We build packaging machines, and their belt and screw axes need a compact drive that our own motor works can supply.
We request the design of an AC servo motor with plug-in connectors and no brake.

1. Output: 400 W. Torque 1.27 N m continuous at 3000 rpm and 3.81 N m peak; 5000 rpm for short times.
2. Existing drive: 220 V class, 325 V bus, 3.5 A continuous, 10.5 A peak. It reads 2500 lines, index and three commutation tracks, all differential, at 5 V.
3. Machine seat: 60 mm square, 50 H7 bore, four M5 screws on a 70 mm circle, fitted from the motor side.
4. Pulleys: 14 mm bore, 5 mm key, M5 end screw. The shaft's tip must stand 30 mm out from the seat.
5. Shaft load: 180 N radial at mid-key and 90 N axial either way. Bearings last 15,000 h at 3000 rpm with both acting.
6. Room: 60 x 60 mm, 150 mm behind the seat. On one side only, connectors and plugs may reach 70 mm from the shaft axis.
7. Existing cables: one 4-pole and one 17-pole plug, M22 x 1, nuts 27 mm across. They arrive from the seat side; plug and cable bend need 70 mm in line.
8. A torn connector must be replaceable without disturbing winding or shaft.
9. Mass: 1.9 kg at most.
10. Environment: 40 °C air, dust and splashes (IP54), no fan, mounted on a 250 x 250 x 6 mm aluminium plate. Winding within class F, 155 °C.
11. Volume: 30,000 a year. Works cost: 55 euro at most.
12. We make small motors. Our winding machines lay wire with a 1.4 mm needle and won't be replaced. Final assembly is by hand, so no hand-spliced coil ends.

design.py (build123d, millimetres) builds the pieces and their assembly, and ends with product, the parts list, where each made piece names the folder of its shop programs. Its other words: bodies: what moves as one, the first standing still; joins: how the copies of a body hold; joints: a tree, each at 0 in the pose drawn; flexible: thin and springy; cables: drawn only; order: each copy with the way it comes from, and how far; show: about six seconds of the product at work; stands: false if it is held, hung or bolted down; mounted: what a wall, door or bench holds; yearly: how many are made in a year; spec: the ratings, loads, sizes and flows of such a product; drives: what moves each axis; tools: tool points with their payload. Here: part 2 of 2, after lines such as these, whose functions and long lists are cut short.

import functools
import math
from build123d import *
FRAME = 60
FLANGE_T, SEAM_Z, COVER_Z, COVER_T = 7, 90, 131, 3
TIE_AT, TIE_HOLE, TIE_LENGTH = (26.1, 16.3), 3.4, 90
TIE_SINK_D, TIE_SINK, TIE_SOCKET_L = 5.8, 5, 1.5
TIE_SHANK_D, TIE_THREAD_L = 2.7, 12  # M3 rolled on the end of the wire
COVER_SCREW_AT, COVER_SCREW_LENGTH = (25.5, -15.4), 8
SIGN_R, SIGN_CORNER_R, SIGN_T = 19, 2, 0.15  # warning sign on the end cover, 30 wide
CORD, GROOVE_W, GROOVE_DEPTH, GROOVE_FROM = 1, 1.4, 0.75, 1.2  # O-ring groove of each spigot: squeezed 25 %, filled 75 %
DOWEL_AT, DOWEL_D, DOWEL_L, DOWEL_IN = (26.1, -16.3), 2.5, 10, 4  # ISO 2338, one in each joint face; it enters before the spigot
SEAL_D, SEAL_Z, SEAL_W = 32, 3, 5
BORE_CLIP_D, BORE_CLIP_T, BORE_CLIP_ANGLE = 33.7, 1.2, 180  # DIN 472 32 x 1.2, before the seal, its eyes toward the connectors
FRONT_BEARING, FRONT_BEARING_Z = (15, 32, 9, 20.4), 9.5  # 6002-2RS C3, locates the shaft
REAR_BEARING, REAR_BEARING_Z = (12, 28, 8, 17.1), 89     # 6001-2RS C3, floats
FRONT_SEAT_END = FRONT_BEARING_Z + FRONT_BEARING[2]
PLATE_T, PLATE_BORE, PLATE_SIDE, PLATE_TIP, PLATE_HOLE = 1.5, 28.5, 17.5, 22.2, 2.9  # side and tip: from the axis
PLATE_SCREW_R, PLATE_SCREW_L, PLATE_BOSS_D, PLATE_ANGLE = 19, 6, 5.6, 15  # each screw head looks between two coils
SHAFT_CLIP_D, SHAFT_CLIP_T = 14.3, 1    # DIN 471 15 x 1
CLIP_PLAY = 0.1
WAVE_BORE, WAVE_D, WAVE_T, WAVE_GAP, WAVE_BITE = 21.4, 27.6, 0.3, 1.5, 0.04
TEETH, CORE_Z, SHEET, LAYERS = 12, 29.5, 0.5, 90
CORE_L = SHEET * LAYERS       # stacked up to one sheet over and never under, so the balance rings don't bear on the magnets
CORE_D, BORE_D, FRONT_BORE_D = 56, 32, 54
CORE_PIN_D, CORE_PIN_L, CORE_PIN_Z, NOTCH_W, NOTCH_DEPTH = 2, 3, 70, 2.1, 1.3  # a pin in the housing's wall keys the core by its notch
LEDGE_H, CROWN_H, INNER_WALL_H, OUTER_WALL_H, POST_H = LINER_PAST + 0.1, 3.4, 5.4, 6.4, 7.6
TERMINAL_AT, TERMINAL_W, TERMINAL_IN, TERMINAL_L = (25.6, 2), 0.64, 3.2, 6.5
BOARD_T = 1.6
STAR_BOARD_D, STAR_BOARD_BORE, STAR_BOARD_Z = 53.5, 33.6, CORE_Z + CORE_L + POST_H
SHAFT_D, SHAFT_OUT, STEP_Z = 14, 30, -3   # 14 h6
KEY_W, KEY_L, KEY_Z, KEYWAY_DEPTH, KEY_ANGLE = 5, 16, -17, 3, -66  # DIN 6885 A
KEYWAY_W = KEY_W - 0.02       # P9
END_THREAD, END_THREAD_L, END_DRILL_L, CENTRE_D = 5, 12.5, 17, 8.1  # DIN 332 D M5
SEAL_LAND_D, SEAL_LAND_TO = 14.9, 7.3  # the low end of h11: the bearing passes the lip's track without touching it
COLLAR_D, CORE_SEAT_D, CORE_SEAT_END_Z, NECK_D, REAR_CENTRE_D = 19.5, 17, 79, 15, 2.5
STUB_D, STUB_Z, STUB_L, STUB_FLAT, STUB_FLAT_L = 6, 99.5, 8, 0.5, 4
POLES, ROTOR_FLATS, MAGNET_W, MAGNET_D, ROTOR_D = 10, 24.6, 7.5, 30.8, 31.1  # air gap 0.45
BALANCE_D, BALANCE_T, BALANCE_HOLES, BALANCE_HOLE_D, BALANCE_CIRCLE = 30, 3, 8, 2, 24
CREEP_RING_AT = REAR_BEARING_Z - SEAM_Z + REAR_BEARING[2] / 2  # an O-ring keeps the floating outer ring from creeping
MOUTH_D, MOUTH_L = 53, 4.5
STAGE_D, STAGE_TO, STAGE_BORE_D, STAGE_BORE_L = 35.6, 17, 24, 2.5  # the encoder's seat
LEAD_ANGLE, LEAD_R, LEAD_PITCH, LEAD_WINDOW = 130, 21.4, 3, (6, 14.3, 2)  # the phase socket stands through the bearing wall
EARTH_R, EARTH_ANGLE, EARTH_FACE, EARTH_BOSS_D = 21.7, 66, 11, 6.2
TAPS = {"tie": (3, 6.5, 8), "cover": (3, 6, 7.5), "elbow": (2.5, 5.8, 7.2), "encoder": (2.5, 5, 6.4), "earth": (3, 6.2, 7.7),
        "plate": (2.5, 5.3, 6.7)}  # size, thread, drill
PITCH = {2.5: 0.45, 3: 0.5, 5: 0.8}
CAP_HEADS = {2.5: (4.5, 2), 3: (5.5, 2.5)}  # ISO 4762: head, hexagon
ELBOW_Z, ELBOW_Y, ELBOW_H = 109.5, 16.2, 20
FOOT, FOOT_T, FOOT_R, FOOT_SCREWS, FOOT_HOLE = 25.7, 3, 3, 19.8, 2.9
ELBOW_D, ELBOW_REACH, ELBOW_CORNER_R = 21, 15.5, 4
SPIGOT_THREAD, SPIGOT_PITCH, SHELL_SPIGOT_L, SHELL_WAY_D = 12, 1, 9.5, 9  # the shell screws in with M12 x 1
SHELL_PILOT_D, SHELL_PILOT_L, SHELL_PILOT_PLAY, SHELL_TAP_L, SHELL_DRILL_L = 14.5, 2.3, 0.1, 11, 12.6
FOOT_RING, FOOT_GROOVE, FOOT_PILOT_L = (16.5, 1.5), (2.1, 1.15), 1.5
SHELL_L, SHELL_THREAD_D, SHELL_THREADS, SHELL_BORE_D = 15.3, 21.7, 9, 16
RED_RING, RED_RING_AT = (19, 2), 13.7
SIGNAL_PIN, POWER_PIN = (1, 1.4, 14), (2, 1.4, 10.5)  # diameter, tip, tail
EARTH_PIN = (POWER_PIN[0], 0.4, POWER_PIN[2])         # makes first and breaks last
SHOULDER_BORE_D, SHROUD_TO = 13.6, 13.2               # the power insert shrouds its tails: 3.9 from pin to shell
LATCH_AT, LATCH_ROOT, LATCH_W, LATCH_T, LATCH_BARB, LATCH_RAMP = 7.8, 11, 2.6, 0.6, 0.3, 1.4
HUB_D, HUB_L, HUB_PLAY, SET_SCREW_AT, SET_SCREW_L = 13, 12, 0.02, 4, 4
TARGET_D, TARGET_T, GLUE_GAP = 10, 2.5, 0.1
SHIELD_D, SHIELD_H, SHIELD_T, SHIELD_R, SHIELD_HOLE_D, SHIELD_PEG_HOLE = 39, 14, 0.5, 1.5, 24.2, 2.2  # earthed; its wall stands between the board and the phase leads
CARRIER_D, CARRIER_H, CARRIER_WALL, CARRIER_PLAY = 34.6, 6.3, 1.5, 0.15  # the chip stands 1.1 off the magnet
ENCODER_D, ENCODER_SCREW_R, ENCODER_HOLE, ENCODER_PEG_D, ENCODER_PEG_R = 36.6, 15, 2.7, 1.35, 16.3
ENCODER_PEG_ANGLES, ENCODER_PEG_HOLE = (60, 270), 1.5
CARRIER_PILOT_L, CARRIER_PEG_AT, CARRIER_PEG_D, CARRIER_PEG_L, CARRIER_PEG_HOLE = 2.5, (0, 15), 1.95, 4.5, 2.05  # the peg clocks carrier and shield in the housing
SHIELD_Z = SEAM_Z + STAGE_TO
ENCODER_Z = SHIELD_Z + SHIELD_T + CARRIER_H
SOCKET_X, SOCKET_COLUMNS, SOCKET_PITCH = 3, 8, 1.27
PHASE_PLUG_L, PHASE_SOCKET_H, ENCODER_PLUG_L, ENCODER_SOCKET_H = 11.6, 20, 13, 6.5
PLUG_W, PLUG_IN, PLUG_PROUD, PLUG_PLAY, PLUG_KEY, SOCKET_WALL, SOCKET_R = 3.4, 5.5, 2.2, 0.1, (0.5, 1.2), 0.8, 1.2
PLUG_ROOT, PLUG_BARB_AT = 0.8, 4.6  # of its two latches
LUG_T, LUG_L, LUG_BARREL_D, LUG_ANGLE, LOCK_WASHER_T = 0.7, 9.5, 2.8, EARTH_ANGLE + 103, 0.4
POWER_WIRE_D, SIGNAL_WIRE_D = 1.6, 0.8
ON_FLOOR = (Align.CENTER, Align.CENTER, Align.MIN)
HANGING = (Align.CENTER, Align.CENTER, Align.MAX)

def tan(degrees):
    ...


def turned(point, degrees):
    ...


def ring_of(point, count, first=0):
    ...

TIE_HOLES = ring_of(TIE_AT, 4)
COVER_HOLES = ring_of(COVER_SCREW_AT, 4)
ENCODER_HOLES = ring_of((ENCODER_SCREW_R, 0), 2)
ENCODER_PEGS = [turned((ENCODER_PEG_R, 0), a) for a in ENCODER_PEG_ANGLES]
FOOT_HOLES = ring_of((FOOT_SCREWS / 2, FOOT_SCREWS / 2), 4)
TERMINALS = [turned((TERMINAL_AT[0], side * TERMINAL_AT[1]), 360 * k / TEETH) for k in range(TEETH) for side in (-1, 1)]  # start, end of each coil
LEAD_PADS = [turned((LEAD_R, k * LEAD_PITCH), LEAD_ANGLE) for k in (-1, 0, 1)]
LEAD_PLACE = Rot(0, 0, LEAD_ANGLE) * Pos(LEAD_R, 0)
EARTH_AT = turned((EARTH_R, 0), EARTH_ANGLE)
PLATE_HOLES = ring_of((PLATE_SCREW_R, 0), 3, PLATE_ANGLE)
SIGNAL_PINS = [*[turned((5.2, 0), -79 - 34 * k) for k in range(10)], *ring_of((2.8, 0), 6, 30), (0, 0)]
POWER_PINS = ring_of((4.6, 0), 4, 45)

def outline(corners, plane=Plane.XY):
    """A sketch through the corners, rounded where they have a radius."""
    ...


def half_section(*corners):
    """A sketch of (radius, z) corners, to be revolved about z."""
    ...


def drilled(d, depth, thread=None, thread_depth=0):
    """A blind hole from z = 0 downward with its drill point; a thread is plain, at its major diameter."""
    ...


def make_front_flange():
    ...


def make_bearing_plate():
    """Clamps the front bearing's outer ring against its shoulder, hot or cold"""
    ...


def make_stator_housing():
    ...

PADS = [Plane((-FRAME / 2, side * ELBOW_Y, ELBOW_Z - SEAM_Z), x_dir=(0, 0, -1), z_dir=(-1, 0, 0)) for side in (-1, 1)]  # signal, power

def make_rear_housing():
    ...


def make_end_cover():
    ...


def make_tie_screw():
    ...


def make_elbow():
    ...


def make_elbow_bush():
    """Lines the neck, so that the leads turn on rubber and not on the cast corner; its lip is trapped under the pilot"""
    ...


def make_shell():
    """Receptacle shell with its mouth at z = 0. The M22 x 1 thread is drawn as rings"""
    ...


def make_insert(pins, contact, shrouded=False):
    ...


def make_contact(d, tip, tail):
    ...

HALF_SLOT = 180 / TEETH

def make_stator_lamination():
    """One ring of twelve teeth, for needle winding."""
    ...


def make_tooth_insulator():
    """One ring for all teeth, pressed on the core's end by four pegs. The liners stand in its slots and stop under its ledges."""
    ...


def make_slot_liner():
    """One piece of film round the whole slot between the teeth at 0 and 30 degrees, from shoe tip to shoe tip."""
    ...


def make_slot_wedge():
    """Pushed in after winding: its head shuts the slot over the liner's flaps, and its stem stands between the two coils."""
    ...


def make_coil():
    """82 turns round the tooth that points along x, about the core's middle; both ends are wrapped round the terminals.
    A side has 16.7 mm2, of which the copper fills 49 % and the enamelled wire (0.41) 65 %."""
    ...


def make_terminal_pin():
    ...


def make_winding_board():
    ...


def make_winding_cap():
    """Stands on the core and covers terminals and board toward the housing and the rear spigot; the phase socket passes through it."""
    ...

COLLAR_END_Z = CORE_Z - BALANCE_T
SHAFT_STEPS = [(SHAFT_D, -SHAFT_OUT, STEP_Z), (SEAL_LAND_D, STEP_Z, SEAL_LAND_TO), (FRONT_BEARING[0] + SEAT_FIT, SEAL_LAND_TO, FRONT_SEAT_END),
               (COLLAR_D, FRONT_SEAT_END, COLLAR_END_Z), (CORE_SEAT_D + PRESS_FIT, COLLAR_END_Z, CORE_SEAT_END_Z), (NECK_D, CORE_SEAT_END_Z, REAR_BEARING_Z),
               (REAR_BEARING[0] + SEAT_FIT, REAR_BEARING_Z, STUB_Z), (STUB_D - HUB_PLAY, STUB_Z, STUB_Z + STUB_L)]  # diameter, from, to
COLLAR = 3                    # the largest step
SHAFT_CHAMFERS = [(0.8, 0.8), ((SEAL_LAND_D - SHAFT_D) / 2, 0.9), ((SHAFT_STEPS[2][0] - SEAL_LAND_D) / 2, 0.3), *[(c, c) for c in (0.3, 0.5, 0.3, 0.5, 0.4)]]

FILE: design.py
def shaft_contour():
    """From the tip to the rear; each step is chamfered on the side that parts are pushed on from, the collar on both."""
    corners = []
    for k, ((d, start, end), (high, long)) in enumerate(zip(SHAFT_STEPS, SHAFT_CHAMFERS)):
        corners += [(d / 2 - high, start), (d / 2, start + long)] if k <= COLLAR else [(d / 2, start)]
        corners += [(d / 2, end - long), (d / 2 - high, end)] if k >= COLLAR else [(d / 2, end)]
    return [c for c, before in zip(corners, [(0, 0), *corners]) if math.dist(c, before) > 0.01]


def make_shaft():
    """The key looks along x."""
    clip = FRONT_BEARING_Z - SHAFT_CLIP_T - CLIP_PLAY
    with BuildPart() as shaft:
        revolve(half_section((0, -SHAFT_OUT), *shaft_contour(), (0, STUB_Z + STUB_L)), Axis.Z)
        revolve(half_section((SHAFT_CLIP_D / 2, clip), (COLLAR_D, clip), (COLLAR_D, FRONT_BEARING_Z), (SHAFT_CLIP_D / 2, FRONT_BEARING_Z)), Axis.Z, mode=Mode.SUBTRACT)
        with Locations(Pos(0, 0, -SHAFT_OUT) * Rot(180, 0, 0)):
            add(drilled(END_THREAD - PITCH[END_THREAD], END_DRILL_L, END_THREAD, END_THREAD_L), mode=Mode.SUBTRACT)
            Cone(0, CENTRE_D / 2, CENTRE_D / 2 / tan(30), align=HANGING, mode=Mode.SUBTRACT)
        with Locations((0, 0, STUB_Z + STUB_L)):
            Cone(0, REAR_CENTRE_D / 2, REAR_CENTRE_D / 2 / tan(30), align=HANGING, mode=Mode.SUBTRACT)
        with BuildSketch(Plane.YZ.offset(SHAFT_D / 2 - KEYWAY_DEPTH)):
            with Locations((0, KEY_Z)):
                SlotOverall(KEY_L, KEYWAY_W, rotation=90)
        extrude(amount=SHAFT_D, mode=Mode.SUBTRACT)
        with Locations((STUB_D / 2 - STUB_FLAT, 0, STUB_Z + SET_SCREW_AT)):
            Box(STUB_D, STUB_D, STUB_FLAT_L, align=(Align.MIN, Align.CENTER, Align.CENTER), mode=Mode.SUBTRACT)  # for the hub's set screw
    return shaft.part


def make_key():
    with BuildPart() as key:
        with BuildSketch(Plane.YZ):
            SlotOverall(KEY_L, KEY_W, rotation=90)
        extrude(amount=KEY_W)
        chamfer(key.faces().filter_by(Axis.X).edges(), 0.25)
    return key.part


def rotor_corners():
    return ring_of((ROTOR_FLATS / 2 / math.cos(math.pi / POLES), 0, 0.5), POLES, 180 / POLES)


def make_rotor_lamination():
    with BuildPart() as lamination:
        extrude(outline(rotor_corners()), SHEET)
        Hole(CORE_SEAT_D / 2)
    return lamination.part


def make_magnet():
    with BuildPart() as magnet:
        with BuildSketch():
            with Locations((ROTOR_FLATS / 2, 0)):
                Rectangle(MAGNET_D, MAGNET_W, align=(Align.MIN, Align.CENTER))
            Circle(MAGNET_D / 2, mode=Mode.INTERSECT)
        extrude(amount=CORE_L)
    return magnet.part


def make_balance_ring():
    with BuildPart() as ring:
        Cylinder(BALANCE_D / 2, BALANCE_T, align=ON_FLOOR)
        Hole(CORE_SEAT_D / 2)
        chamfer(ring.edges().filter_by(GeomType.CIRCLE), 0.3)
        with PolarLocations(BALANCE_CIRCLE / 2, BALANCE_HOLES):
            Hole(BALANCE_HOLE_D / 2)  # opened one by one to balance the rotor
    return ring.part


# ---------------------------------------------------------------- encoder

def make_encoder_hub():
    pocket = (TARGET_D + GLUE_GAP) / 2
    with BuildPart() as hub:
        revolve(half_section((STUB_D / 2 + 0.3, 0), (HUB_D / 2 - 0.3, 0), (HUB_D / 2, 0.3), (HUB_D / 2, HUB_L - 0.3), (HUB_D / 2 - 0.3, HUB_L), (pocket + 0.3, HUB_L),
                             (pocket, HUB_L - 0.3), (pocket, HUB_L - TARGET_T), (STUB_D / 2, HUB_L - TARGET_T), (STUB_D / 2, 0.3)), Axis.Z)
        with Locations(Plane.YZ.shift_origin((0, 0, SET_SCREW_AT))):
            Cylinder(1.5, HUB_D, align=ON_FLOOR, mode=Mode.SUBTRACT)  # M3
    return hub.part


def make_encoder_magnet():
    with BuildPart() as magnet:
        Cylinder(TARGET_D / 2, TARGET_T, align=ON_FLOOR)
    return magnet.part


def make_encoder_shield():
    r = SHIELD_D / 2
    with BuildPart() as shield:
        revolve(half_section((SHIELD_HOLE_D / 2, 0), (r, 0, SHIELD_R + SHIELD_T), (r, SHIELD_H), (r - SHIELD_T, SHIELD_H), (r - SHIELD_T, SHIELD_T, SHIELD_R), (SHIELD_HOLE_D / 2, SHIELD_T)), Axis.Z)
        with Locations(*ENCODER_HOLES):
            Hole(ENCODER_HOLE / 2)
        with Locations(CARRIER_PEG_AT):
            Hole(SHIELD_PEG_HOLE / 2)
    return shield.part


def make_encoder_carrier():
    r, pilot = CARRIER_D / 2, (STAGE_BORE_D - CARRIER_PLAY) / 2
    with BuildPart() as carrier:
        revolve(half_section((pilot, 0), (r, 0), (r - 0.1, CARRIER_H), (r - CARRIER_WALL - 0.2, CARRIER_H), (r - CARRIER_WALL - 0.3, CARRIER_WALL, 0.5), (pilot - CARRIER_WALL + 0.1, CARRIER_WALL),
                             (pilot - CARRIER_WALL, -CARRIER_PILOT_L), (pilot - 0.35, -CARRIER_PILOT_L), (pilot - 0.03, 0.4 - CARRIER_PILOT_L)), Axis.Z)
        with Locations(CARRIER_PEG_AT):
            Cone(CARRIER_PEG_D / 2 - 0.15, CARRIER_PEG_D / 2, CARRIER_PEG_L, align=HANGING)  # turned wrongly, it holds the screws out of their threads
        with Locations(*ENCODER_HOLES):
            Cone(2.45, 2.35, CARRIER_H, align=ON_FLOOR)
            Cone(ENCODER_HOLE / 2, ENCODER_HOLE / 2 + 0.08, CARRIER_H, align=ON_FLOOR, mode=Mode.SUBTRACT)
        with Locations(*[(x, y, CARRIER_H) for x, y in ENCODER_PEGS]):
            Cone(ENCODER_PEG_D / 2, ENCODER_PEG_D / 2 - 0.1, BOARD_T, align=ON_FLOOR)  # the board goes on one way only
    return carrier.part


def make_encoder_board():
    with BuildPart() as board:
        Cylinder(ENCODER_D / 2, BOARD_T, align=ON_FLOOR)
        with Locations(*ENCODER_HOLES):
            Hole(ENCODER_HOLE / 2)
        with Locations(*ENCODER_PEGS):
            Hole(ENCODER_PEG_HOLE / 2)
    return board.part


# ---------------------------------------------------------------- standard parts

def make_socket(length, height, tails=()):
    """A shrouded header for a plug of that length, with a polarising rib and a window at each end for the latches; its contacts are left out"""
    wide, long, floor = PLUG_W + PLUG_PLAY, length + PLUG_PLAY, height - PLUG_IN
    with BuildPart() as socket:
        with BuildSketch():
            RectangleRounded(wide + 2 * SOCKET_WALL, long + 2 * SOCKET_WALL, SOCKET_R)
        extrude(amount=height)
        chamfer(socket.edges().group_by(Axis.Z)[-1], 0.3)
        with BuildSketch(Plane.XY.offset(floor)):
            RectangleRounded(wide, long, 0.4)
            with Locations((wide / 2, LEAD_PITCH / 2)):
                Rectangle(2 * PLUG_KEY[0], PLUG_KEY[1] - PLUG_PLAY, mode=Mode.SUBTRACT)
        extrude(amount=PLUG_IN, mode=Mode.SUBTRACT)
        with Locations((0, 0, floor + PLUG_BARB_AT + 0.05)):
            Box(LATCH_W, 2 * long, LATCH_RAMP + 0.1, align=HANGING, mode=Mode.SUBTRACT)
        for y in tails:
            with Locations((0, y)):
                Box(TERMINAL_W, TERMINAL_W, BOARD_T + 0.4, align=HANGING)
    return socket.part


def make_plug(length):
    """A crimp housing with a latch at each end, which finger and thumb squeeze to free it."""
    end, top = length / 2, PLUG_IN + PLUG_PROUD
    with BuildPart() as plug:
        with BuildSketch():
            Rectangle(PLUG_W, length - 4 * LATCH_T)
            with Locations((PLUG_W / 2, LEAD_PITCH / 2)):
                Rectangle(2 * PLUG_KEY[0], PLUG_KEY[1], mode=Mode.SUBTRACT)
        extrude(amount=top)
        latch = outline([(end - 2 * LATCH_T, 0), (end - 0.4, 0), (end, 0.4), (end, PLUG_BARB_AT - LATCH_RAMP), (end + LATCH_BARB, PLUG_BARB_AT - 0.3), (end + LATCH_BARB, PLUG_BARB_AT),
                         (end, PLUG_BARB_AT), (end, top), (end - LATCH_T, top), (end - LATCH_T, PLUG_ROOT), (end - 2 * LATCH_T, PLUG_ROOT)], Plane.YZ)
        for angle in (0, 180):
            extrude(latch.rotate(Axis.Z, angle), (LATCH_W - 0.2) / 2, both=True)
    return plug.part


def make_dowel(d, length):
    with BuildPart() as dowel:
        Cylinder(d / 2, length, align=ON_FLOOR)
        chamfer(dowel.edges().filter_by(GeomType.CIRCLE), d / 10)
    return dowel.part


def make_ring(bore, outside, width, edge=0):
    with BuildPart() as ring:
        Cylinder(outside / 2, width, align=ON_FLOOR)
        Hole(bore / 2)
        if edge:
            chamfer(ring.edges().filter_by(GeomType.CIRCLE), edge)
    return ring.part


def make_inner_ring(bore, outside, width, inner):
    return make_ring(bore, inner, width, 0.3)


def make_outer_ring(bore, outside, width, inner):
    """With its balls and its two seals."""
    r, lip = outside / 2, inner / 2 + 0.05
    race = r - (inner - bore) / 2
    with BuildPart() as ring:
        revolve(half_section((lip, 0.3), (race, 0.3), (race, 0), (r - 0.3, 0), (r, 0.3), (r, width - 0.3), (r - 0.3, width), (race, width), (race, width - 0.3), (lip, width - 0.3)), Axis.Z)
    return ring.part


def make_circlip(groove, width, thickness, lug, gap):
    """A retaining ring as seated; width is negative for one in a bore."""
    with BuildPart() as clip:
        with BuildSketch():
            Circle(groove / 2 + max(width, 0))
            Circle(groove / 2 + min(width, 0), mode=Mode.SUBTRACT)
            eyes = [turned((groove / 2 + math.copysign(lug / 2 + 0.05, width), 0), side * math.degrees((lug + gap) / groove)) for side in (-1, 1)]
            Polygon((0, 0), *[(3 * x, 3 * y) for x, y in eyes], align=None, mode=Mode.SUBTRACT)
            with Locations(*eyes):
                Circle(lug / 2)
                Circle(lug / 4, mode=Mode.SUBTRACT)
        extrude(amount=thickness)
    return clip.part


def make_wave_washer():
    """Three waves, 2.5 high when free; drawn as pressed into its gap."""
    rise = (WAVE_GAP + 2 * WAVE_BITE - WAVE_T) / 2
    rims = [Edge.make_spline([Vector(*turned((r, 0), a), rise * (1 + math.cos(math.radians(3 * a))) - WAVE_BITE) for a in range(0, 360, 10)], periodic=True)
            for r in (WAVE_BORE / 2, WAVE_D / 2)]
    with BuildPart() as washer:
        add(Solid.extrude(Face.make_surface_from_curves(*rims), (0, 0, WAVE_T)))
    return washer.part


def make_seal_case():
    with BuildPart() as case:
        revolve(half_section((8.3, 0), (SEAL_D / 2 - 0.8, 0, 0.8), (SEAL_D / 2 - 0.8, SEAL_W - 0.5), (SEAL_D / 2 - 1.3, SEAL_W - 0.5), (SEAL_D / 2 - 1.3, 0.5, 0.3), (8.3, 0.5)), Axis.Z)
    return case.part


def make_seal_rubber():
    """The rubber in the seal's case: the lip on the shaft, and the jacket, which is oversize as in DIN 3760."""
    shaft, r, jacket = SEAL_LAND_D / 2, SEAL_D / 2, (SEAL_D + 0.24) / 2
    with BuildPart() as rubber:
        revolve(half_section((shaft + 0.1, 0.2), (8.3, 0.2), (8.3, 0.5), (r - 1.3, 0.5, 0.3), (r - 1.3, SEAL_W - 0.5), (r - 0.8, SEAL_W - 0.5), (r - 0.8, 0.8), (jacket, 0.8),
                             (jacket, SEAL_W - 0.5), (r - 0.4, SEAL_W), (r - 2, SEAL_W), (r - 2, 1.3), (shaft + 1.6, 1.3), (shaft + 1.6, 4.2), (shaft + 0.6, 4.2), (shaft, 3.4), (shaft + 0.7, 1.6)), Axis.Z)
    return rubber.part


def make_o_ring(bore, cord):
    with BuildPart() as ring:
        Torus((bore + cord) / 2, cord / 2)
    return ring.part


def make_screw(d, length, head, socket, socket_from, socket_depth):
    """head: its corners above the shank; socket: across the flats of the hexagon."""
    with BuildPart() as screw:
        revolve(half_section((0, -length), (0.38 * d, -length), (d / 2, 0.12 * d - length), *head, (0, socket_from)), Axis.Z)
        with BuildSketch(Plane.XY.offset(socket_from)):
            RegularPolygon(socket / 2, 6, major_radius=False)
        extrude(amount=-socket_depth, mode=Mode.SUBTRACT)
    return screw.part


def make_cap_screw(d, length):
    head, socket = CAP_HEADS[d]
    return make_screw(d, length, [(d / 2, 0), (head / 2, 0), (head / 2, 0.9 * d), (head / 2 - 0.09 * d, d)], socket, d, 0.55 * d)


def make_cover_screw():
    return make_screw(3, COVER_SCREW_LENGTH, [(1.5, -1.86), (3.36, 0)], 2, 0, 1.3)


def make_plate_screw():
    return make_screw(2.5, PLATE_SCREW_L, [(1.25, 0), (2.35, 0), (2.35, 0.21), (2.15, 0.56), (0.95, 1.4)], 1.5, 1.4, 1)


def make_set_screw():
    return make_screw(3, SET_SCREW_L, [(1.5, 0)], 1.5, 0, 1.2)


def make_warning_sign():
    """Hot surface; the triangle points up, and its print is left out."""
    with BuildPart() as sign:
        extrude(outline(ring_of((SIGN_R, 0, SIGN_CORNER_R), 3, -90)), SIGN_T)
    return sign.part


def make_earth_lug():
    with BuildPart() as lug:
        with BuildSketch():
            Circle(2.75)
            Rectangle(LUG_L - 4, 2.6, align=(Align.MIN, Align.CENTER))
            Circle(1.6, mode=Mode.SUBTRACT)
        extrude(amount=LUG_T)
        with BuildSketch(Plane.YZ.offset(LUG_L)):
            with Locations((0, LUG_BARREL_D / 2)):
                Circle(LUG_BARREL_D / 2)
                Circle(POWER_WIRE_D / 2, mode=Mode.SUBTRACT)
        extrude(amount=-4.5)
    return lug.part


# ---------------------------------------------------------------- wiring

MOTOR = Location((0, 0, FRAME / 2), (-90, 0, 0))
CONNECTOR_X, MOUTH_Z = -FRAME / 2 - ELBOW_H, ELBOW_Z - ELBOW_REACH - SHELL_L
REARWARD, FORWARD, OUTWARD = (0, 0, 1), (0, 0, -1), (-1, 0, 0)


def in_product(point):
    return [round(v, 2) for v in (point[0], point[2], FRAME / 2 - point[1])]


def wire(d, colour, stops):
    return {"d": d, "finish": f"{colour} plastic", "through": [["frame", in_product(p), [round(v, 3) for v in (way[0], way[2], -way[1])]] for p, way in stops]}


def through_elbow(side, pin, tail, bundle, fan):
    """From the wire opening round the elbow and through the shell to a contact's tail. The pin pattern is drawn together: to bundle in the neck, to fan in the shell."""
    u, y, bend = pin[0] * bundle, side * ELBOW_Y + pin[1] * bundle, 6.5
    in_shell = [((CONNECTOR_X + pin[0] * part, side * ELBOW_Y + pin[1] * part, MOUTH_Z + z), FORWARD)
                for part, z in ((fan, SHELL_L + SHELL_PILOT_L + 0.8), *[(1, z) for z in (SHROUD_TO, tail) if z >= tail])]
    return [((-FRAME / 2, y, ELBOW_Z - u), OUTWARD), ((CONNECTOR_X + bend, y, ELBOW_Z - u), OUTWARD), ((CONNECTOR_X + u, y, ELBOW_Z - bend), FORWARD), *in_shell]


def phase_lead(k, colour):
    """From way k of the phase plug, which stands in line with the wire opening."""
    (x, y), top, bend = LEAD_PADS[k], STAR_BOARD_Z + BOARD_T + PHASE_SOCKET_H + PLUG_PROUD, (6.9, 6.9, 5)[k]
    return wire(POWER_WIRE_D, colour, [((x, y, top), REARWARD), ((x - bend, y - 0.4 * (k < 2), top + bend), OUTWARD), *through_elbow(1, POWER_PINS[k + 1], POWER_PIN[2], 0.4, 0.75)])


def earth_lead():
    way = turned((1, 0, 0), LUG_ANGLE)
    start = (EARTH_AT[0] + LUG_L * way[0], EARTH_AT[1] + LUG_L * way[1], SEAM_Z + EARTH_FACE + LOCK_WASHER_T + LUG_BARREL_D / 2)
    return wire(POWER_WIRE_D, "green", [(start, way), ((-9.8, 21.7, ELBOW_Z - 1.8), (-0.95, -0.25, 0.2)), ((-16.5, 18.4, ELBOW_Z - 1.3), (-0.96, -0.28, 0)),
                                        *through_elbow(1, POWER_PINS[0], EARTH_PIN[2], 0.4, 0.75)])


def signal_wire(k, pin, colour):
    """From way k of the plug over the shield's rim, down beside it and out through the signal elbow."""
    bundle, bend, beside, turn = 0.36, 5, -15.8, 3.5
    u, y = pin[0] * bundle, pin[1] * bundle - ELBOW_Y
    plug = Vector(SOCKET_X + (0.5 - k % 2) * SOCKET_PITCH, (k // 2 - (SOCKET_COLUMNS - 1) / 2) * SOCKET_PITCH)
    drop, top = Vector(beside + u, y), ENCODER_Z + BOARD_T + ENCODER_SOCKET_H + PLUG_PROUD
    way, crest = (drop - plug).normalized(), top + turn + 0.9 * (k % 3)
    return wire(SIGNAL_WIRE_D, colour, [((plug.X, plug.Y, top), REARWARD), (tuple(plug + way * turn + (0, 0, crest)), tuple(way)), (tuple(drop - way * 4.5 + (0, 0, crest)), tuple(way)),
                                        ((drop.X, y, crest - 4.5), FORWARD), ((drop.X, y, ELBOW_Z + bend), FORWARD), ((beside - bend, y, ELBOW_Z - u), OUTWARD),
                                        *through_elbow(-1, pin, SIGNAL_PIN[2], bundle, 0.74)])


SIGNALS = {"+5V": "red", "GND": "black", "A+": "blue", "A-": "blue", "B+": "green", "B-": "green", "Z+": "yellow", "Z-": "yellow",
           "U+": "brown", "U-": "brown", "V+": "grey", "V-": "grey", "W+": "white", "W-": "white", "SCREEN": "orange"}

if __name__ == "__main__":
    def at(z, angle=0):
        return MOTOR * Pos(0, 0, z) * Rot(0, 0, angle)

    def on_rotor(z, angle=0):
        return at(z, KEY_ANGLE + angle)

    flip, core_middle, core_end = Rot(180, 0, 0), CORE_Z + CORE_L / 2, CORE_Z + CORE_L
    teeth = [360 * k / TEETH for k in range(TEETH)]
    elbows = [at(SEAM_Z) * pad.location for pad in PADS]
    mouths = [MOTOR * Pos(CONNECTOR_X, side * ELBOW_Y, MOUTH_Z) for side in (-1, 1)]
    earth = at(SEAM_Z + EARTH_FACE) * Pos(*EARTH_AT)
    socket, phase_socket = at(ENCODER_Z + BOARD_T) * Pos(SOCKET_X, 0), at(STAR_BOARD_Z + BOARD_T) * LEAD_PLACE
    groove_middle = GROOVE_FROM + GROOVE_W / 2
    stator_lamination, rotor_lamination, magnet, balance_ring = make_stator_lamination(), make_rotor_lamination(), make_magnet(), make_balance_ring()
    insulator, liner, wedge, coil, terminal = make_tooth_insulator(), make_slot_liner(), make_slot_wedge(), make_coil(), make_terminal_pin()
    elbow, bush, shell, red_ring, foot_ring = make_elbow(), make_elbow_bush(), make_shell(), make_o_ring(*RED_RING), make_o_ring(*FOOT_RING)
    signal_pin, power_pin = make_contact(*SIGNAL_PIN), make_contact(*POWER_PIN)
    dowel, plate_screw = make_dowel(DOWEL_D, DOWEL_L), make_plate_screw()
    tie_screw, cover_screw, elbow_screw, encoder_screw = make_tie_screw(), make_cover_screw(), make_cap_screw(2.5, 8), make_cap_screw(2.5, 12)

    assembly = Compound(children=[
        at(0) * make_front_flange(),  # Front flange-1
        at(FLANGE_T) * make_stator_housing(),  # Stator housing-1
        at(SEAM_Z) * make_rear_housing(),  # Rear housing-1
        at(COVER_Z) * make_end_cover(),  # End cover-1
        at(COVER_Z + COVER_T) * make_warning_sign(),  # Warning sign-1
        *[at(TIE_SINK) * Pos(x, y) * flip * tie_screw for x, y in TIE_HOLES],  # Tie screw
        *[at(COVER_Z + COVER_T - 0.04) * Pos(x, y) * cover_screw for x, y in COVER_HOLES],  # Cover screw
        *[at(z) * Pos(*DOWEL_AT) * dowel for z in (FLANGE_T - DOWEL_IN, SEAM_Z + DOWEL_IN - DOWEL_L)],  # Dowel
        at(CORE_PIN_Z) * Pos(-FRAME / 2, 0) * Rot(0, 90, 0) * make_dowel(CORE_PIN_D, CORE_PIN_L),  # Core pin-1
        at(FLANGE_T + groove_middle) * make_o_ring(FRONT_BORE_D - 2 * CORD, CORD),  # Front O-ring-1
        at(SEAM_Z - groove_middle) * make_o_ring(CORE_D - 2 * CORD, CORD),  # Rear O-ring-1
        at(COVER_Z - groove_middle) * make_o_ring(MOUTH_D - 2 * CORD, CORD),  # Cover O-ring-1
        at(SEAL_Z) * make_seal_case(),  # Shaft seal case-1
        at(SEAL_Z) * make_seal_rubber(),  # Shaft seal lip-1
        at(FRONT_BEARING_Z) * make_outer_ring(*FRONT_BEARING),  # Front bearing outer-1
        at(FRONT_BEARING_Z) * make_inner_ring(*FRONT_BEARING),  # Front bearing inner-1
        at(FRONT_SEAT_END) * make_bearing_plate(),  # Bearing plate-1
        *[at(FRONT_SEAT_END + PLATE_T) * Pos(x, y) * plate_screw for x, y in PLATE_HOLES],  # Plate screw
        at(SEAL_Z - BORE_CLIP_T, BORE_CLIP_ANGLE) * make_circlip(BORE_CLIP_D, -3.2, BORE_CLIP_T, 5.4, 5.8),  # Bore retaining ring-1
        on_rotor(FRONT_BEARING_Z - SHAFT_CLIP_T) * make_circlip(SHAFT_CLIP_D, 2, SHAFT_CLIP_T, 3.4, 2.4),  # Shaft retaining ring-1
        at(REAR_BEARING_Z) * make_outer_ring(*REAR_BEARING),  # Rear bearing outer-1
        at(REAR_BEARING_Z) * make_inner_ring(*REAR_BEARING),  # Rear bearing inner-1
        at(REAR_BEARING_Z + REAR_BEARING[2]) * make_wave_washer(),  # Wave washer-1
        at(SEAM_Z + CREEP_RING_AT) * make_o_ring(REAR_BEARING[1], CORD),  # Bearing O-ring-1
        *[at(CORE_Z + k * SHEET) * stator_lamination for k in range(LAYERS)],  # Stator lamination
        *[place * insulator for place in (at(CORE_Z) * flip, at(core_end))],  # Tooth insulator
        *[at(core_middle, a) * liner for a in teeth],  # Slot liner
        *[at(core_middle, a + HALF_SLOT) * wedge for a in teeth],  # Slot wedge
        *[at(core_middle, a) * coil for a in teeth],  # Coil
        *[at(core_end + OUTER_WALL_H - TERMINAL_IN, a) * Pos(x, y) * terminal for a in teeth for x, y in TERMINALS[:2]],  # Terminal pin
        at(STAR_BOARD_Z) * make_winding_board(),  # Winding board-1
        at(core_end) * make_winding_cap(),  # Winding cap-1
        phase_socket * make_socket(PHASE_PLUG_L, PHASE_SOCKET_H, (-LEAD_PITCH, 0, LEAD_PITCH)),  # Phase socket-1
        phase_socket * Pos(0, 0, PHASE_SOCKET_H - PLUG_IN) * make_plug(PHASE_PLUG_L),  # Phase plug-1
        on_rotor(0) * make_shaft(),  # Shaft-1
        on_rotor(KEY_Z) * Pos(SHAFT_D / 2 - KEYWAY_DEPTH, 0) * make_key(),  # Key-1
        *[on_rotor(CORE_Z + k * SHEET) * rotor_lamination for k in range(LAYERS)],  # Rotor lamination
        *[on_rotor(CORE_Z, 360 * k / POLES) * magnet for k in range(POLES)],  # Magnet
        on_rotor(CORE_Z) * make_ring(MAGNET_D, ROTOR_D, CORE_L),  # Magnet band-1
        *[on_rotor(z) * balance_ring for z in (COLLAR_END_Z, core_end)],  # Balance ring
        on_rotor(STUB_Z) * make_encoder_hub(),  # Encoder hub-1
        on_rotor(STUB_Z + SET_SCREW_AT) * Rot(0, 90, 0) * Pos(0, 0, STUB_D / 2 - STUB_FLAT + SET_SCREW_L) * make_set_screw(),  # Hub set screw-1
        on_rotor(STUB_Z + HUB_L - TARGET_T) * make_encoder_magnet(),  # Encoder magnet-1
        at(SHIELD_Z) * make_encoder_shield(),  # Encoder shield-1
        at(SHIELD_Z + SHIELD_T) * make_encoder_carrier(),  # Encoder carrier-1
        at(ENCODER_Z) * make_encoder_board(),  # Encoder board-1
        socket * make_socket(ENCODER_PLUG_L, ENCODER_SOCKET_H),  # Encoder socket-1
        socket * Pos(0, 0, ENCODER_SOCKET_H - PLUG_IN) * make_plug(ENCODER_PLUG_L),  # Encoder plug-1
        *[at(ENCODER_Z + BOARD_T) * Pos(x, y) * encoder_screw for x, y in ENCODER_HOLES],  # Encoder screw
        earth * make_ring(3.2, 6, LOCK_WASHER_T),  # Earth lock washer-1
        earth * Pos(0, 0, LOCK_WASHER_T) * Rot(0, 0, LUG_ANGLE) * make_earth_lug(),  # Earth lug-1
        earth * Pos(0, 0, LOCK_WASHER_T + LUG_T) * make_cap_screw(3, 6),  # Earth screw-1
        *[place * elbow for place in elbows],  # Elbow
        *[place * bush for place in elbows],  # Elbow bush
        *[place * Pos(0, 0, FOOT_GROOVE[1] / 2) * foot_ring for place in elbows],  # Elbow O-ring
        *[place * Pos(x, y, FOOT_T) * elbow_screw for place in elbows for x, y in FOOT_HOLES],  # Elbow screw
        *[place * shell for place in mouths],  # Connector shell
        *[place * Pos(0, 0, RED_RING_AT) * red_ring for place in mouths],  # Red ring
        mouths[0] * make_insert(SIGNAL_PINS, SIGNAL_PIN),  # Signal insert-1
        mouths[1] * make_insert(POWER_PINS, POWER_PIN, shrouded=True),  # Power insert-1
        *[mouths[0] * Pos(x, y) * signal_pin for x, y in SIGNAL_PINS],  # Signal pin
        *[mouths[1] * Pos(x, y) * power_pin for x, y in POWER_PINS[1:]],  # Power pin
        mouths[1] * Pos(*POWER_PINS[0]) * make_contact(*EARTH_PIN),  # Earth pin-1
    ])


def copies(name, count, first=1):
    return [f"{name}-{k}" for k in range(first, first + count)]


def put(names, way=None, travel=0, **more):
    return {"put": [names] if isinstance(names, str) else names, **({"from": way, "travel": travel} if way else {}), **more}


FRONT, REAR, SIDE, INWARD = [0, -1, 0], [0, 1, 0], [-1, 0, 0], [1, 0, 0]
KEY_WAY = [math.cos(math.radians(KEY_ANGLE)), 0, -math.sin(math.radians(KEY_ANGLE))]
STATOR_CORE, ROTOR_CORE, MAGNETS, COILS = copies("Stator lamination", LAYERS), copies("Rotor lamination", LAYERS), copies("Magnet", POLES), copies("Coil", TEETH)
INSULATORS, LINERS, WEDGES, TERMINAL_PINS = copies("Tooth insulator", 2), copies("Slot liner", TEETH), copies("Slot wedge", TEETH), copies("Terminal pin", 2 * TEETH)
CONTACTS = {"Signal insert-1": copies("Signal pin", len(SIGNAL_PINS)), "Power insert-1": [*copies("Power pin", 3), "Earth pin-1"]}
PAINT = "#30363c paint"
SEAL = "radial shaft seal 15 x 32 x 5, FKM, steel case"
SIGNAL_INSERT = "circular connector insert with 17 solder-cup pins of 1 mm, 60 V 3 A"
POWER_INSERT = "circular connector insert with 3 poles and leading earth, shrouded crimp pins of 2 mm, 300 V 14 A"

product = {
    "name": "AC servo motor, 60 mm frame, 400 W",
    "yearly": 30000,
    "pieces": {
        "Front flange": {"folder": "front_flange", "material": "aluminium A380", "finish": "aluminium"},
        "Stator housing": {"folder": "stator_housing", "material": "aluminium 6063-T6", "finish": PAINT},
        "Rear housing": {"folder": "rear_housing", "material": "aluminium A380", "finish": PAINT,
                         "threads": [{"male": False, "d": 3, "pitch": PITCH[3], "from": [x, y, 0], "to": [x, y, TAPS["tie"][1]]} for x, y in TIE_HOLES]},
        "End cover": {"folder": "end_cover", "material": "aluminium A380", "finish": PAINT},
        "Elbow": {"folder": "elbow", "material": "aluminium A380", "finish": PAINT},

        "Tie screw": {"folder": "tie_screw", "material": "bolt steel 23MnB4", "finish": "blackened steel",
                      "threads": [{"male": True, "d": 3, "pitch": PITCH[3], "from": [0, 0, -TIE_LENGTH], "to": [0, 0, TIE_THREAD_L - TIE_LENGTH]}]},
        "Bearing plate": {"folder": "bearing_plate", "material": "steel DC01", "finish": "zinc steel"},
        "Shaft": {"folder": "shaft", "material": "steel C45", "finish": "steel"},
        "Stator lamination": {"folder": "stator_lamination", "material": "electrical steel M400-50A", "finish": "steel"},
        "Rotor lamination": {"folder": "rotor_lamination", "material": "electrical steel M400-50A", "finish": "steel"},
        "Tooth insulator": {"folder": "tooth_insulator", "material": "PBT-GF30 V0", "finish": "#e6dcc0 plastic"},
        "Slot liner": {"folder": "slot_liner", "material": "PET", "finish": "white plastic"},
        "Slot wedge": {"folder": "slot_wedge", "material": "PBT-GF30 V0", "finish": "#e6dcc0 plastic"},
        "Winding cap": {"folder": "winding_cap", "material": "PBT-GF30 V0", "finish": "#e6dcc0 plastic"},
        "Winding board": {"folder": "winding_board", "material": "FR4", "finish": "green plastic"},
        "Elbow bush": {"folder": "elbow_bush", "material": "silicone", "finish": "black rubber"},
        "Balance ring": {"folder": "balance_ring", "material": "brass C360", "finish": "brass"},
        "Encoder hub": {"folder": "encoder_hub", "material": "brass C360", "finish": "brass"},
        "Encoder shield": {"folder": "encoder_shield", "material": "steel DC01", "finish": "zinc steel"},
        "Encoder carrier": {"folder": "encoder_carrier", "material": "PBT-GF30 V0", "finish": "black plastic"},
        "Encoder board": {"folder": "encoder_board", "material": "FR4", "finish": "green plastic"},
        "Coil": {"bought": "enamelled copper wire 0.355, class F, grade 2, 82 turns", "material": "copper", "finish": "copper", "grams": 8.8},
        "Terminal pin": {"bought": "tinned brass terminal pin, 0.64 square x 6.5", "material": "brass", "finish": "tin", "grams": 0.03},
        "Magnet": {"bought": "NdFeB loaf magnet N45SH 45 x 7.5 x 3.1, nickel-plated", "material": "NdFeB", "finish": "nickel", "grams": 7.5},
        "Magnet band": {"bought": "glass-fibre banding tape, resin-cured, 0.15", "material": "glass fibre", "finish": "#cdbf8c plastic", "grams": 1.2},
        "Encoder magnet": {"bought": "NdFeB disc magnet N35SH 10 x 2.5, diametric", "material": "NdFeB", "finish": "nickel", "grams": 1.5},
        "Key": {"bought": "parallel key DIN 6885 A 5x5x16", "material": "steel", "finish": "steel", "grams": 2.9},
        "Front bearing outer": {"bought": "BEARING 6002", "variant": "2RS C3"},
        "Front bearing inner": {"bought": "BEARING 6002", "variant": "2RS C3"},
        "Rear bearing outer": {"bought": "BEARING 6001", "variant": "2RS C3"},
        "Rear bearing inner": {"bought": "BEARING 6001", "variant": "2RS C3"},
        "Bore retaining ring": {"bought": "circlip DIN 472 32x1.2", "material": "spring steel", "finish": "blackened steel", "grams": 2.2, "flexible": True},
        "Shaft retaining ring": {"bought": "circlip DIN 471 15x1", "material": "spring steel", "finish": "blackened steel", "grams": 0.7, "flexible": True},
        "Wave washer": {"bought": "bearing preload wave washer 21.4 x 27.6 x 0.3, free height 2.5, 50 N at 1.5", "material": "spring steel", "finish": "blackened steel", "grams": 0.6, "flexible": True},
        "Shaft seal case": {"bought": SEAL, "material": "steel", "finish": "steel", "grams": 3},
        "Shaft seal lip": {"bought": SEAL, "material": "rubber FKM", "finish": "black rubber", "grams": 2.3},
        "Front O-ring": {"bought": "ORING 52x1"},
        "Rear O-ring": {"bought": "ORING 54x1"},
        "Cover O-ring": {"bought": "ORING 51x1"},
        "Bearing O-ring": {"bought": "ORING 28x1"},
        "Elbow O-ring": {"bought": "ORING 16.5x1.5"},
        "Red ring": {"bought": "ORING 19x2", "finish": "#d8262a plastic"},
        "Cover screw": {"bought": "ISO10642 M3x8", "finish": "blackened steel"},
        "Elbow screw": {"bought": "ISO4762 M2.5x8", "finish": "blackened steel"},
        "Encoder screw": {"bought": "ISO4762 M2.5x12"},
        "Plate screw": {"bought": "ISO7380 M2.5x6"},
        "Dowel": {"bought": "ISO2338 2.5x10"},
        "Core pin": {"bought": "ISO2338 2x3"},
        "Hub set screw": {"bought": "ISO4026 M3x4"},
        "Earth screw": {"bought": "ISO4762 M3x6"},
        "Earth lock washer": {"bought": "serrated lock washer DIN 6798 A 3.2", "material": "spring steel", "finish": "zinc steel", "grams": 0.05},
        "Earth lug": {"bought": "crimp ring terminal M3, 0.5 to 1 mm2", "material": "copper", "finish": "tin", "grams": 0.3},
        "Warning sign": {"bought": "self-adhesive warning sign, hot surface, ISO 7010 W017, 30 wide, polyester, 150 C", "material": "PET", "finish": "yellow plastic", "grams": 0.1},
        "Encoder socket": {"bought": "shrouded header, 2 x 8 ways, pitch 1.27, polarised, gold contacts, 125 C", "material": "PA6", "finish": "black plastic", "grams": 0.5},
        "Encoder plug": {"bought": "crimp housing with latches, 2 x 8 ways, pitch 1.27, gold contacts, 125 C", "material": "PA6", "finish": "black plastic", "grams": 0.4},
        "Phase socket": {"bought": "raised shrouded header, 3 ways, pitch 3, 20 high, polarised, 600 V 10 A, 150 C", "material": "PA6", "finish": "#e8e2d0 plastic", "grams": 1.8},
        "Phase plug": {"bought": "crimp housing with latches, 3 ways, pitch 3, 600 V 10 A, 150 C", "material": "PA6", "finish": "#e8e2d0 plastic", "grams": 0.5},
        "Connector shell": {"bought": "circular connector shell M22 x 1 with an M12 x 1 spigot, IP65 when mated", "material": "brass", "finish": "nickel", "grams": 22,
                            "threads": [{"male": True, "d": SPIGOT_THREAD, "pitch": SPIGOT_PITCH, "from": [0, 0, SHELL_L + SHELL_PILOT_L], "to": [0, 0, SHELL_L + SHELL_SPIGOT_L]}]},
        "Signal insert": {"bought": SIGNAL_INSERT, "material": "PBT", "finish": "#3f8fd6 plastic", "grams": 1.7},
        "Power insert": {"bought": POWER_INSERT, "material": "PBT", "finish": "#3f8fd6 plastic", "grams": 1.7},
        "Signal pin": {"bought": SIGNAL_INSERT, "material": "brass", "finish": "nickel", "grams": 0.08},
        "Power pin": {"bought": POWER_INSERT, "material": "brass", "finish": "nickel", "grams": 0.25},
        "Earth pin": {"bought": POWER_INSERT, "material": "brass", "finish": "nickel", "grams": 0.28},
    },
    "bodies": {
        "frame": ["Stator housing-1"],
        "rotor": ["Shaft-1", "Key-1", *ROTOR_CORE, *MAGNETS, "Magnet band-1", *copies("Balance ring", 2), "Front bearing inner-1", "Rear bearing inner-1",
                  "Shaft retaining ring-1", "Encoder hub-1", "Hub set screw-1", "Encoder magnet-1"],
    },
    "joins": [
        # Both cores are bonded stacks. The stator is varnished after winding, which bonds liners, wedges and cap, and the housing is shrunk on at 160 C
        *[[a, b, "glue"] for core in (STATOR_CORE, ROTOR_CORE) for a, b in zip(core, core[1:])],
        *[[sheet, "Stator housing-1", "press"] for sheet in STATOR_CORE],
        [INSULATORS[0], STATOR_CORE[0], "press"], [INSULATORS[1], STATOR_CORE[-1], "press"],
        *[join for liner, wedge, coil in zip(LINERS, WEDGES, COILS) for join in ([liner, coil, "glue"], [wedge, liner, "glue"])],
        *[[coil, name, "tie"] for name in INSULATORS for coil in COILS],
        *[join for k, pin in enumerate(TERMINAL_PINS) for join in ([pin, INSULATORS[1], "press"], [pin, COILS[k // 2], "solder"], [pin, "Winding board-1", "solder"])],
        ["Winding cap-1", STATOR_CORE[-1], "glue"],
        ["Phase socket-1", "Winding board-1", "solder"],
        ["Phase plug-1", "Phase socket-1", "snap"],
        ["Dowel-1", "Front flange-1", "press"], ["Dowel-2", "Rear housing-1", "press"],
        ["Core pin-1", "Stator housing-1", "press"],  # flush, with sealant
        *[[name, "Shaft-1", "press"] for name in (*ROTOR_CORE, *copies("Balance ring", 2), "Key-1", "Front bearing inner-1", "Rear bearing inner-1")],
        # Each magnet is glued along its flat of the core, which carries the torque; the joins list only the glue at its two ends
        *[join for name in MAGNETS for join in ([name, "Balance ring-1", "glue"], [name, "Balance ring-2", "glue"], ["Magnet band-1", name, "tie"])],
        ["Shaft retaining ring-1", "Shaft-1", "snap"],
        ["Bore retaining ring-1", "Front flange-1", "snap"],
        ["Rear bearing outer-1", "Bearing O-ring-1", "press"],  # the rubber stops it turning but lets it slide under the wave washer; the balls locate it
        ["Shaft seal lip-1", "Front flange-1", "press"],
        ["Encoder magnet-1", "Encoder hub-1", "glue"],
        ["Warning sign-1", "End cover-1", "glue"],
        ["Encoder socket-1", "Encoder board-1", "solder"],
        ["Encoder plug-1", "Encoder socket-1", "snap"],
        *[join for k, insert in enumerate(CONTACTS, 1) for join in ([f"Elbow bush-{k}", f"Elbow-{k}", "press"], [insert, f"Connector shell-{k}", "snap"])],
    ],
    "joints": [{"name": "shaft", "type": "hinge", "on": "frame", "moves": "rotor", "at": [0, 0, FRAME / 2], "axis": FRONT}],
    # 12 teeth, 10 poles, 164 turns a phase: 0.51 N m/A and 31 V per 1000 rpm when cold; warm and with losses 2.9 A rated and 9.3 A peak; 3000 rpm rated, 5000 for short times.
    "drives": [{"joint": "shaft", "by": [STATOR_CORE[LAYERS // 2], MAGNETS[0]], "rated": 1.27, "peak": 3.81, "speed": 18000, "brake": False}],
    "tools": [{"on": "Shaft-1", "at": [0, KEY_Z, FRAME / 2], "payload_kg": 18}],  # the rated radial load of 180 N
    # Rails, both from the servo drive, which stands in a cabinet of its own with the stop button, contactor and fuses:
    #   U, V, W: 220 V three-phase PWM from a 325 V bus, 2.9 A rated, 9.3 A peak. Power pins (14 A), three 0.5 mm2 leads, keyed plug (10 A), winding board, twelve coils in star.
    #   The drive's I2t limit, set to 2.9 A continuous, guards the winding. The leads have reinforced insulation (three layers of ETFE, 600 V, 155 C) and are cut to length;
    #   the earthed shield and the housing's two ribs stand between them and the 5 V circuit.
    #   PE: leading pin, 0.5 mm2 lead, ring lug under its own screw in the rear housing; the joint faces and the shells' threads are bare of paint and earth the rest.
    #   +5 V, 0.2 A: signal pins, 0.08 mm2 wires, keyed plug, encoder board. Its angle chip gives 2500 lines (A, B, Z) and the commutation tracks (U, V, W),
    #   which two RS-422 drivers send back as six pairs; the screen ends on the board's earthed screw pad. There is no brake and no fan.
    "cables": [
        *[phase_lead(k, colour) for k, colour in enumerate(("red", "white", "black"))],
        earth_lead(),
        *[signal_wire(k, pin, colour) for k, (pin, colour) in enumerate(zip(sorted(SIGNAL_PINS[:len(SIGNALS)], key=lambda p: p[1] - p[0]), SIGNALS.values()))],
    ],
    # Every screw but the earth screw, which has its lock washer, is set with threadlocker; the tie screws are tightened to 0.9 N m. All O-rings in grooves are greased
    "order": [
        {"group": "star board", "steps": [put("Winding board-1"), put("Phase socket-1", REAR, 10)]},
        {"group": "stator", "steps": [
            put(STATOR_CORE[0]), *[put(name, REAR, 5) for name in STATOR_CORE[1:]],
            put(INSULATORS[0], FRONT, 10), put(LINERS, REAR, 55), put(INSULATORS[1], REAR, 10), put(TERMINAL_PINS, REAR, 10),
            put(COILS, in_place="wound"), put(WEDGES, REAR, 60), put("@star board", REAR, 10), put("Winding cap-1", REAR, 35)]},
        {"group": "rotor core", "steps": [put(ROTOR_CORE[0]), *[put(name, REAR, 5) for name in ROTOR_CORE[1:]]]},
        {"group": "rotor", "steps": [
            put("Shaft-1"), put("Balance ring-1", REAR, 90), put("@rotor core", REAR, 85), put(MAGNETS, REAR, 85), put("Balance ring-2", REAR, 40),
            put("Magnet band-1", in_place="wound"), put(["Rear bearing inner-1", "Rear bearing outer-1"], REAR, 25),
            put("Encoder hub-1", REAR, 15), put("Hub set screw-1", KEY_WAY, 10), put("Encoder magnet-1", REAR, 10)]},
        {"group": "front end", "steps": [
            put("Front flange-1"), put("Dowel-1", REAR, 10), put("Front O-ring-1", REAR, 20), put(["Front bearing outer-1", "Front bearing inner-1"], REAR, 20),
            put("Bearing plate-1", REAR, 10), put(copies("Plate screw", 3), REAR, 10),
            put("@rotor", REAR, 60), put("Shaft retaining ring-1", FRONT, 45), put(["Shaft seal case-1", "Shaft seal lip-1"], FRONT, 45), put("Bore retaining ring-1", FRONT, 40)]},
        # Each connector is a harness, built and tested on the bench: the shell is screwed home with sealant at 6 N m, on a thread that is timed to its key;
        # the wired insert snaps in, and the far ends of its leads are loaded into their plug, which passes through the wire opening when the elbow is fitted
        *[{"group": f"connector {k}", "steps": [
            put(f"Elbow-{k}"), put(f"Elbow bush-{k}", INWARD, 20), put(f"Elbow O-ring-{k}", INWARD, 10), put(f"Connector shell-{k}", FRONT, 15),
            put(f"Red ring-{k}", FRONT, 20), put([insert, *pins], FRONT, 20)]} for k, (insert, pins) in enumerate(CONTACTS.items(), 1)],
        {"group": "rear end", "steps": [
            put("Rear housing-1"), put("Dowel-2", FRONT, 10), put("@connector 1", SIDE, 20), put("@connector 2", SIDE, 20), put(copies("Elbow screw", 8), SIDE, 45),
            put("Earth lock washer-1", REAR, 35), put("Earth lug-1", REAR, 35), put("Earth screw-1", REAR, 45),
            put("Rear O-ring-1", FRONT, 10), put("Wave washer-1", FRONT, 20), put("Bearing O-ring-1", FRONT, 15)]},
        {"group": "encoder", "steps": [put("Encoder board-1"), put("Encoder socket-1", REAR, 10)]},
        {"group": "cover", "steps": [put("End cover-1"), put("Warning sign-1", REAR, 10), put("Cover O-ring-1", FRONT, 10)]},
        put("Stator housing-1"), put("Core pin-1", SIDE, 10), put("@stator", REAR, 75), put("@front end", FRONT, 115), put("@rear end", REAR, 35),
        put(copies("Tie screw", 4), FRONT, 105), put("Phase plug-1", REAR, 35),
        put("Encoder shield-1", REAR, 30), put("Encoder carrier-1", REAR, 30), put("@encoder", REAR, 25), put(copies("Encoder screw", 2), REAR, 35),
        # The encoder learns its zero against phase U before the cover goes on
        put("Encoder plug-1", REAR, 20), put("@cover", REAR, 15), put(copies("Cover screw", 4), REAR, 15), put("Key-1", KEY_WAY, 10),
    ],
    "show": [{"move": {"shaft": 90}, "seconds": 0.6}, {"move": {"shaft": 180}, "seconds": 0.6}, {"move": {"shaft": 270}, "seconds": 0.6},
             {"move": {"shaft": -360}, "seconds": 1.7}, {"move": {"shaft": 1080}, "seconds": 2.5, "steady": True}],
    "stands": False,
    "mounted": ["Front flange-1"],
    "spec": {
        "grams": 1650,
        "size": [None, COVER_Z + COVER_T + SIGN_T + SHAFT_OUT, FRAME],
        "mates": [["Front flange-1", "PCD 70"], ["Shaft-1", "M5"]],
        "volts": 220, "watts": 400, "ip": 54,
        "loads": [{"on": "Shaft-1", "newtons": 180, "way": [0, 0, -1], "at": [0, KEY_Z, FRAME / 2]}, {"on": "Shaft-1", "newtons": 90, "way": REAR, "at": [0, -SHAFT_OUT, FRAME / 2]},
                  {"joint": "shaft", "newton_metres": 3.81}],
    },
}
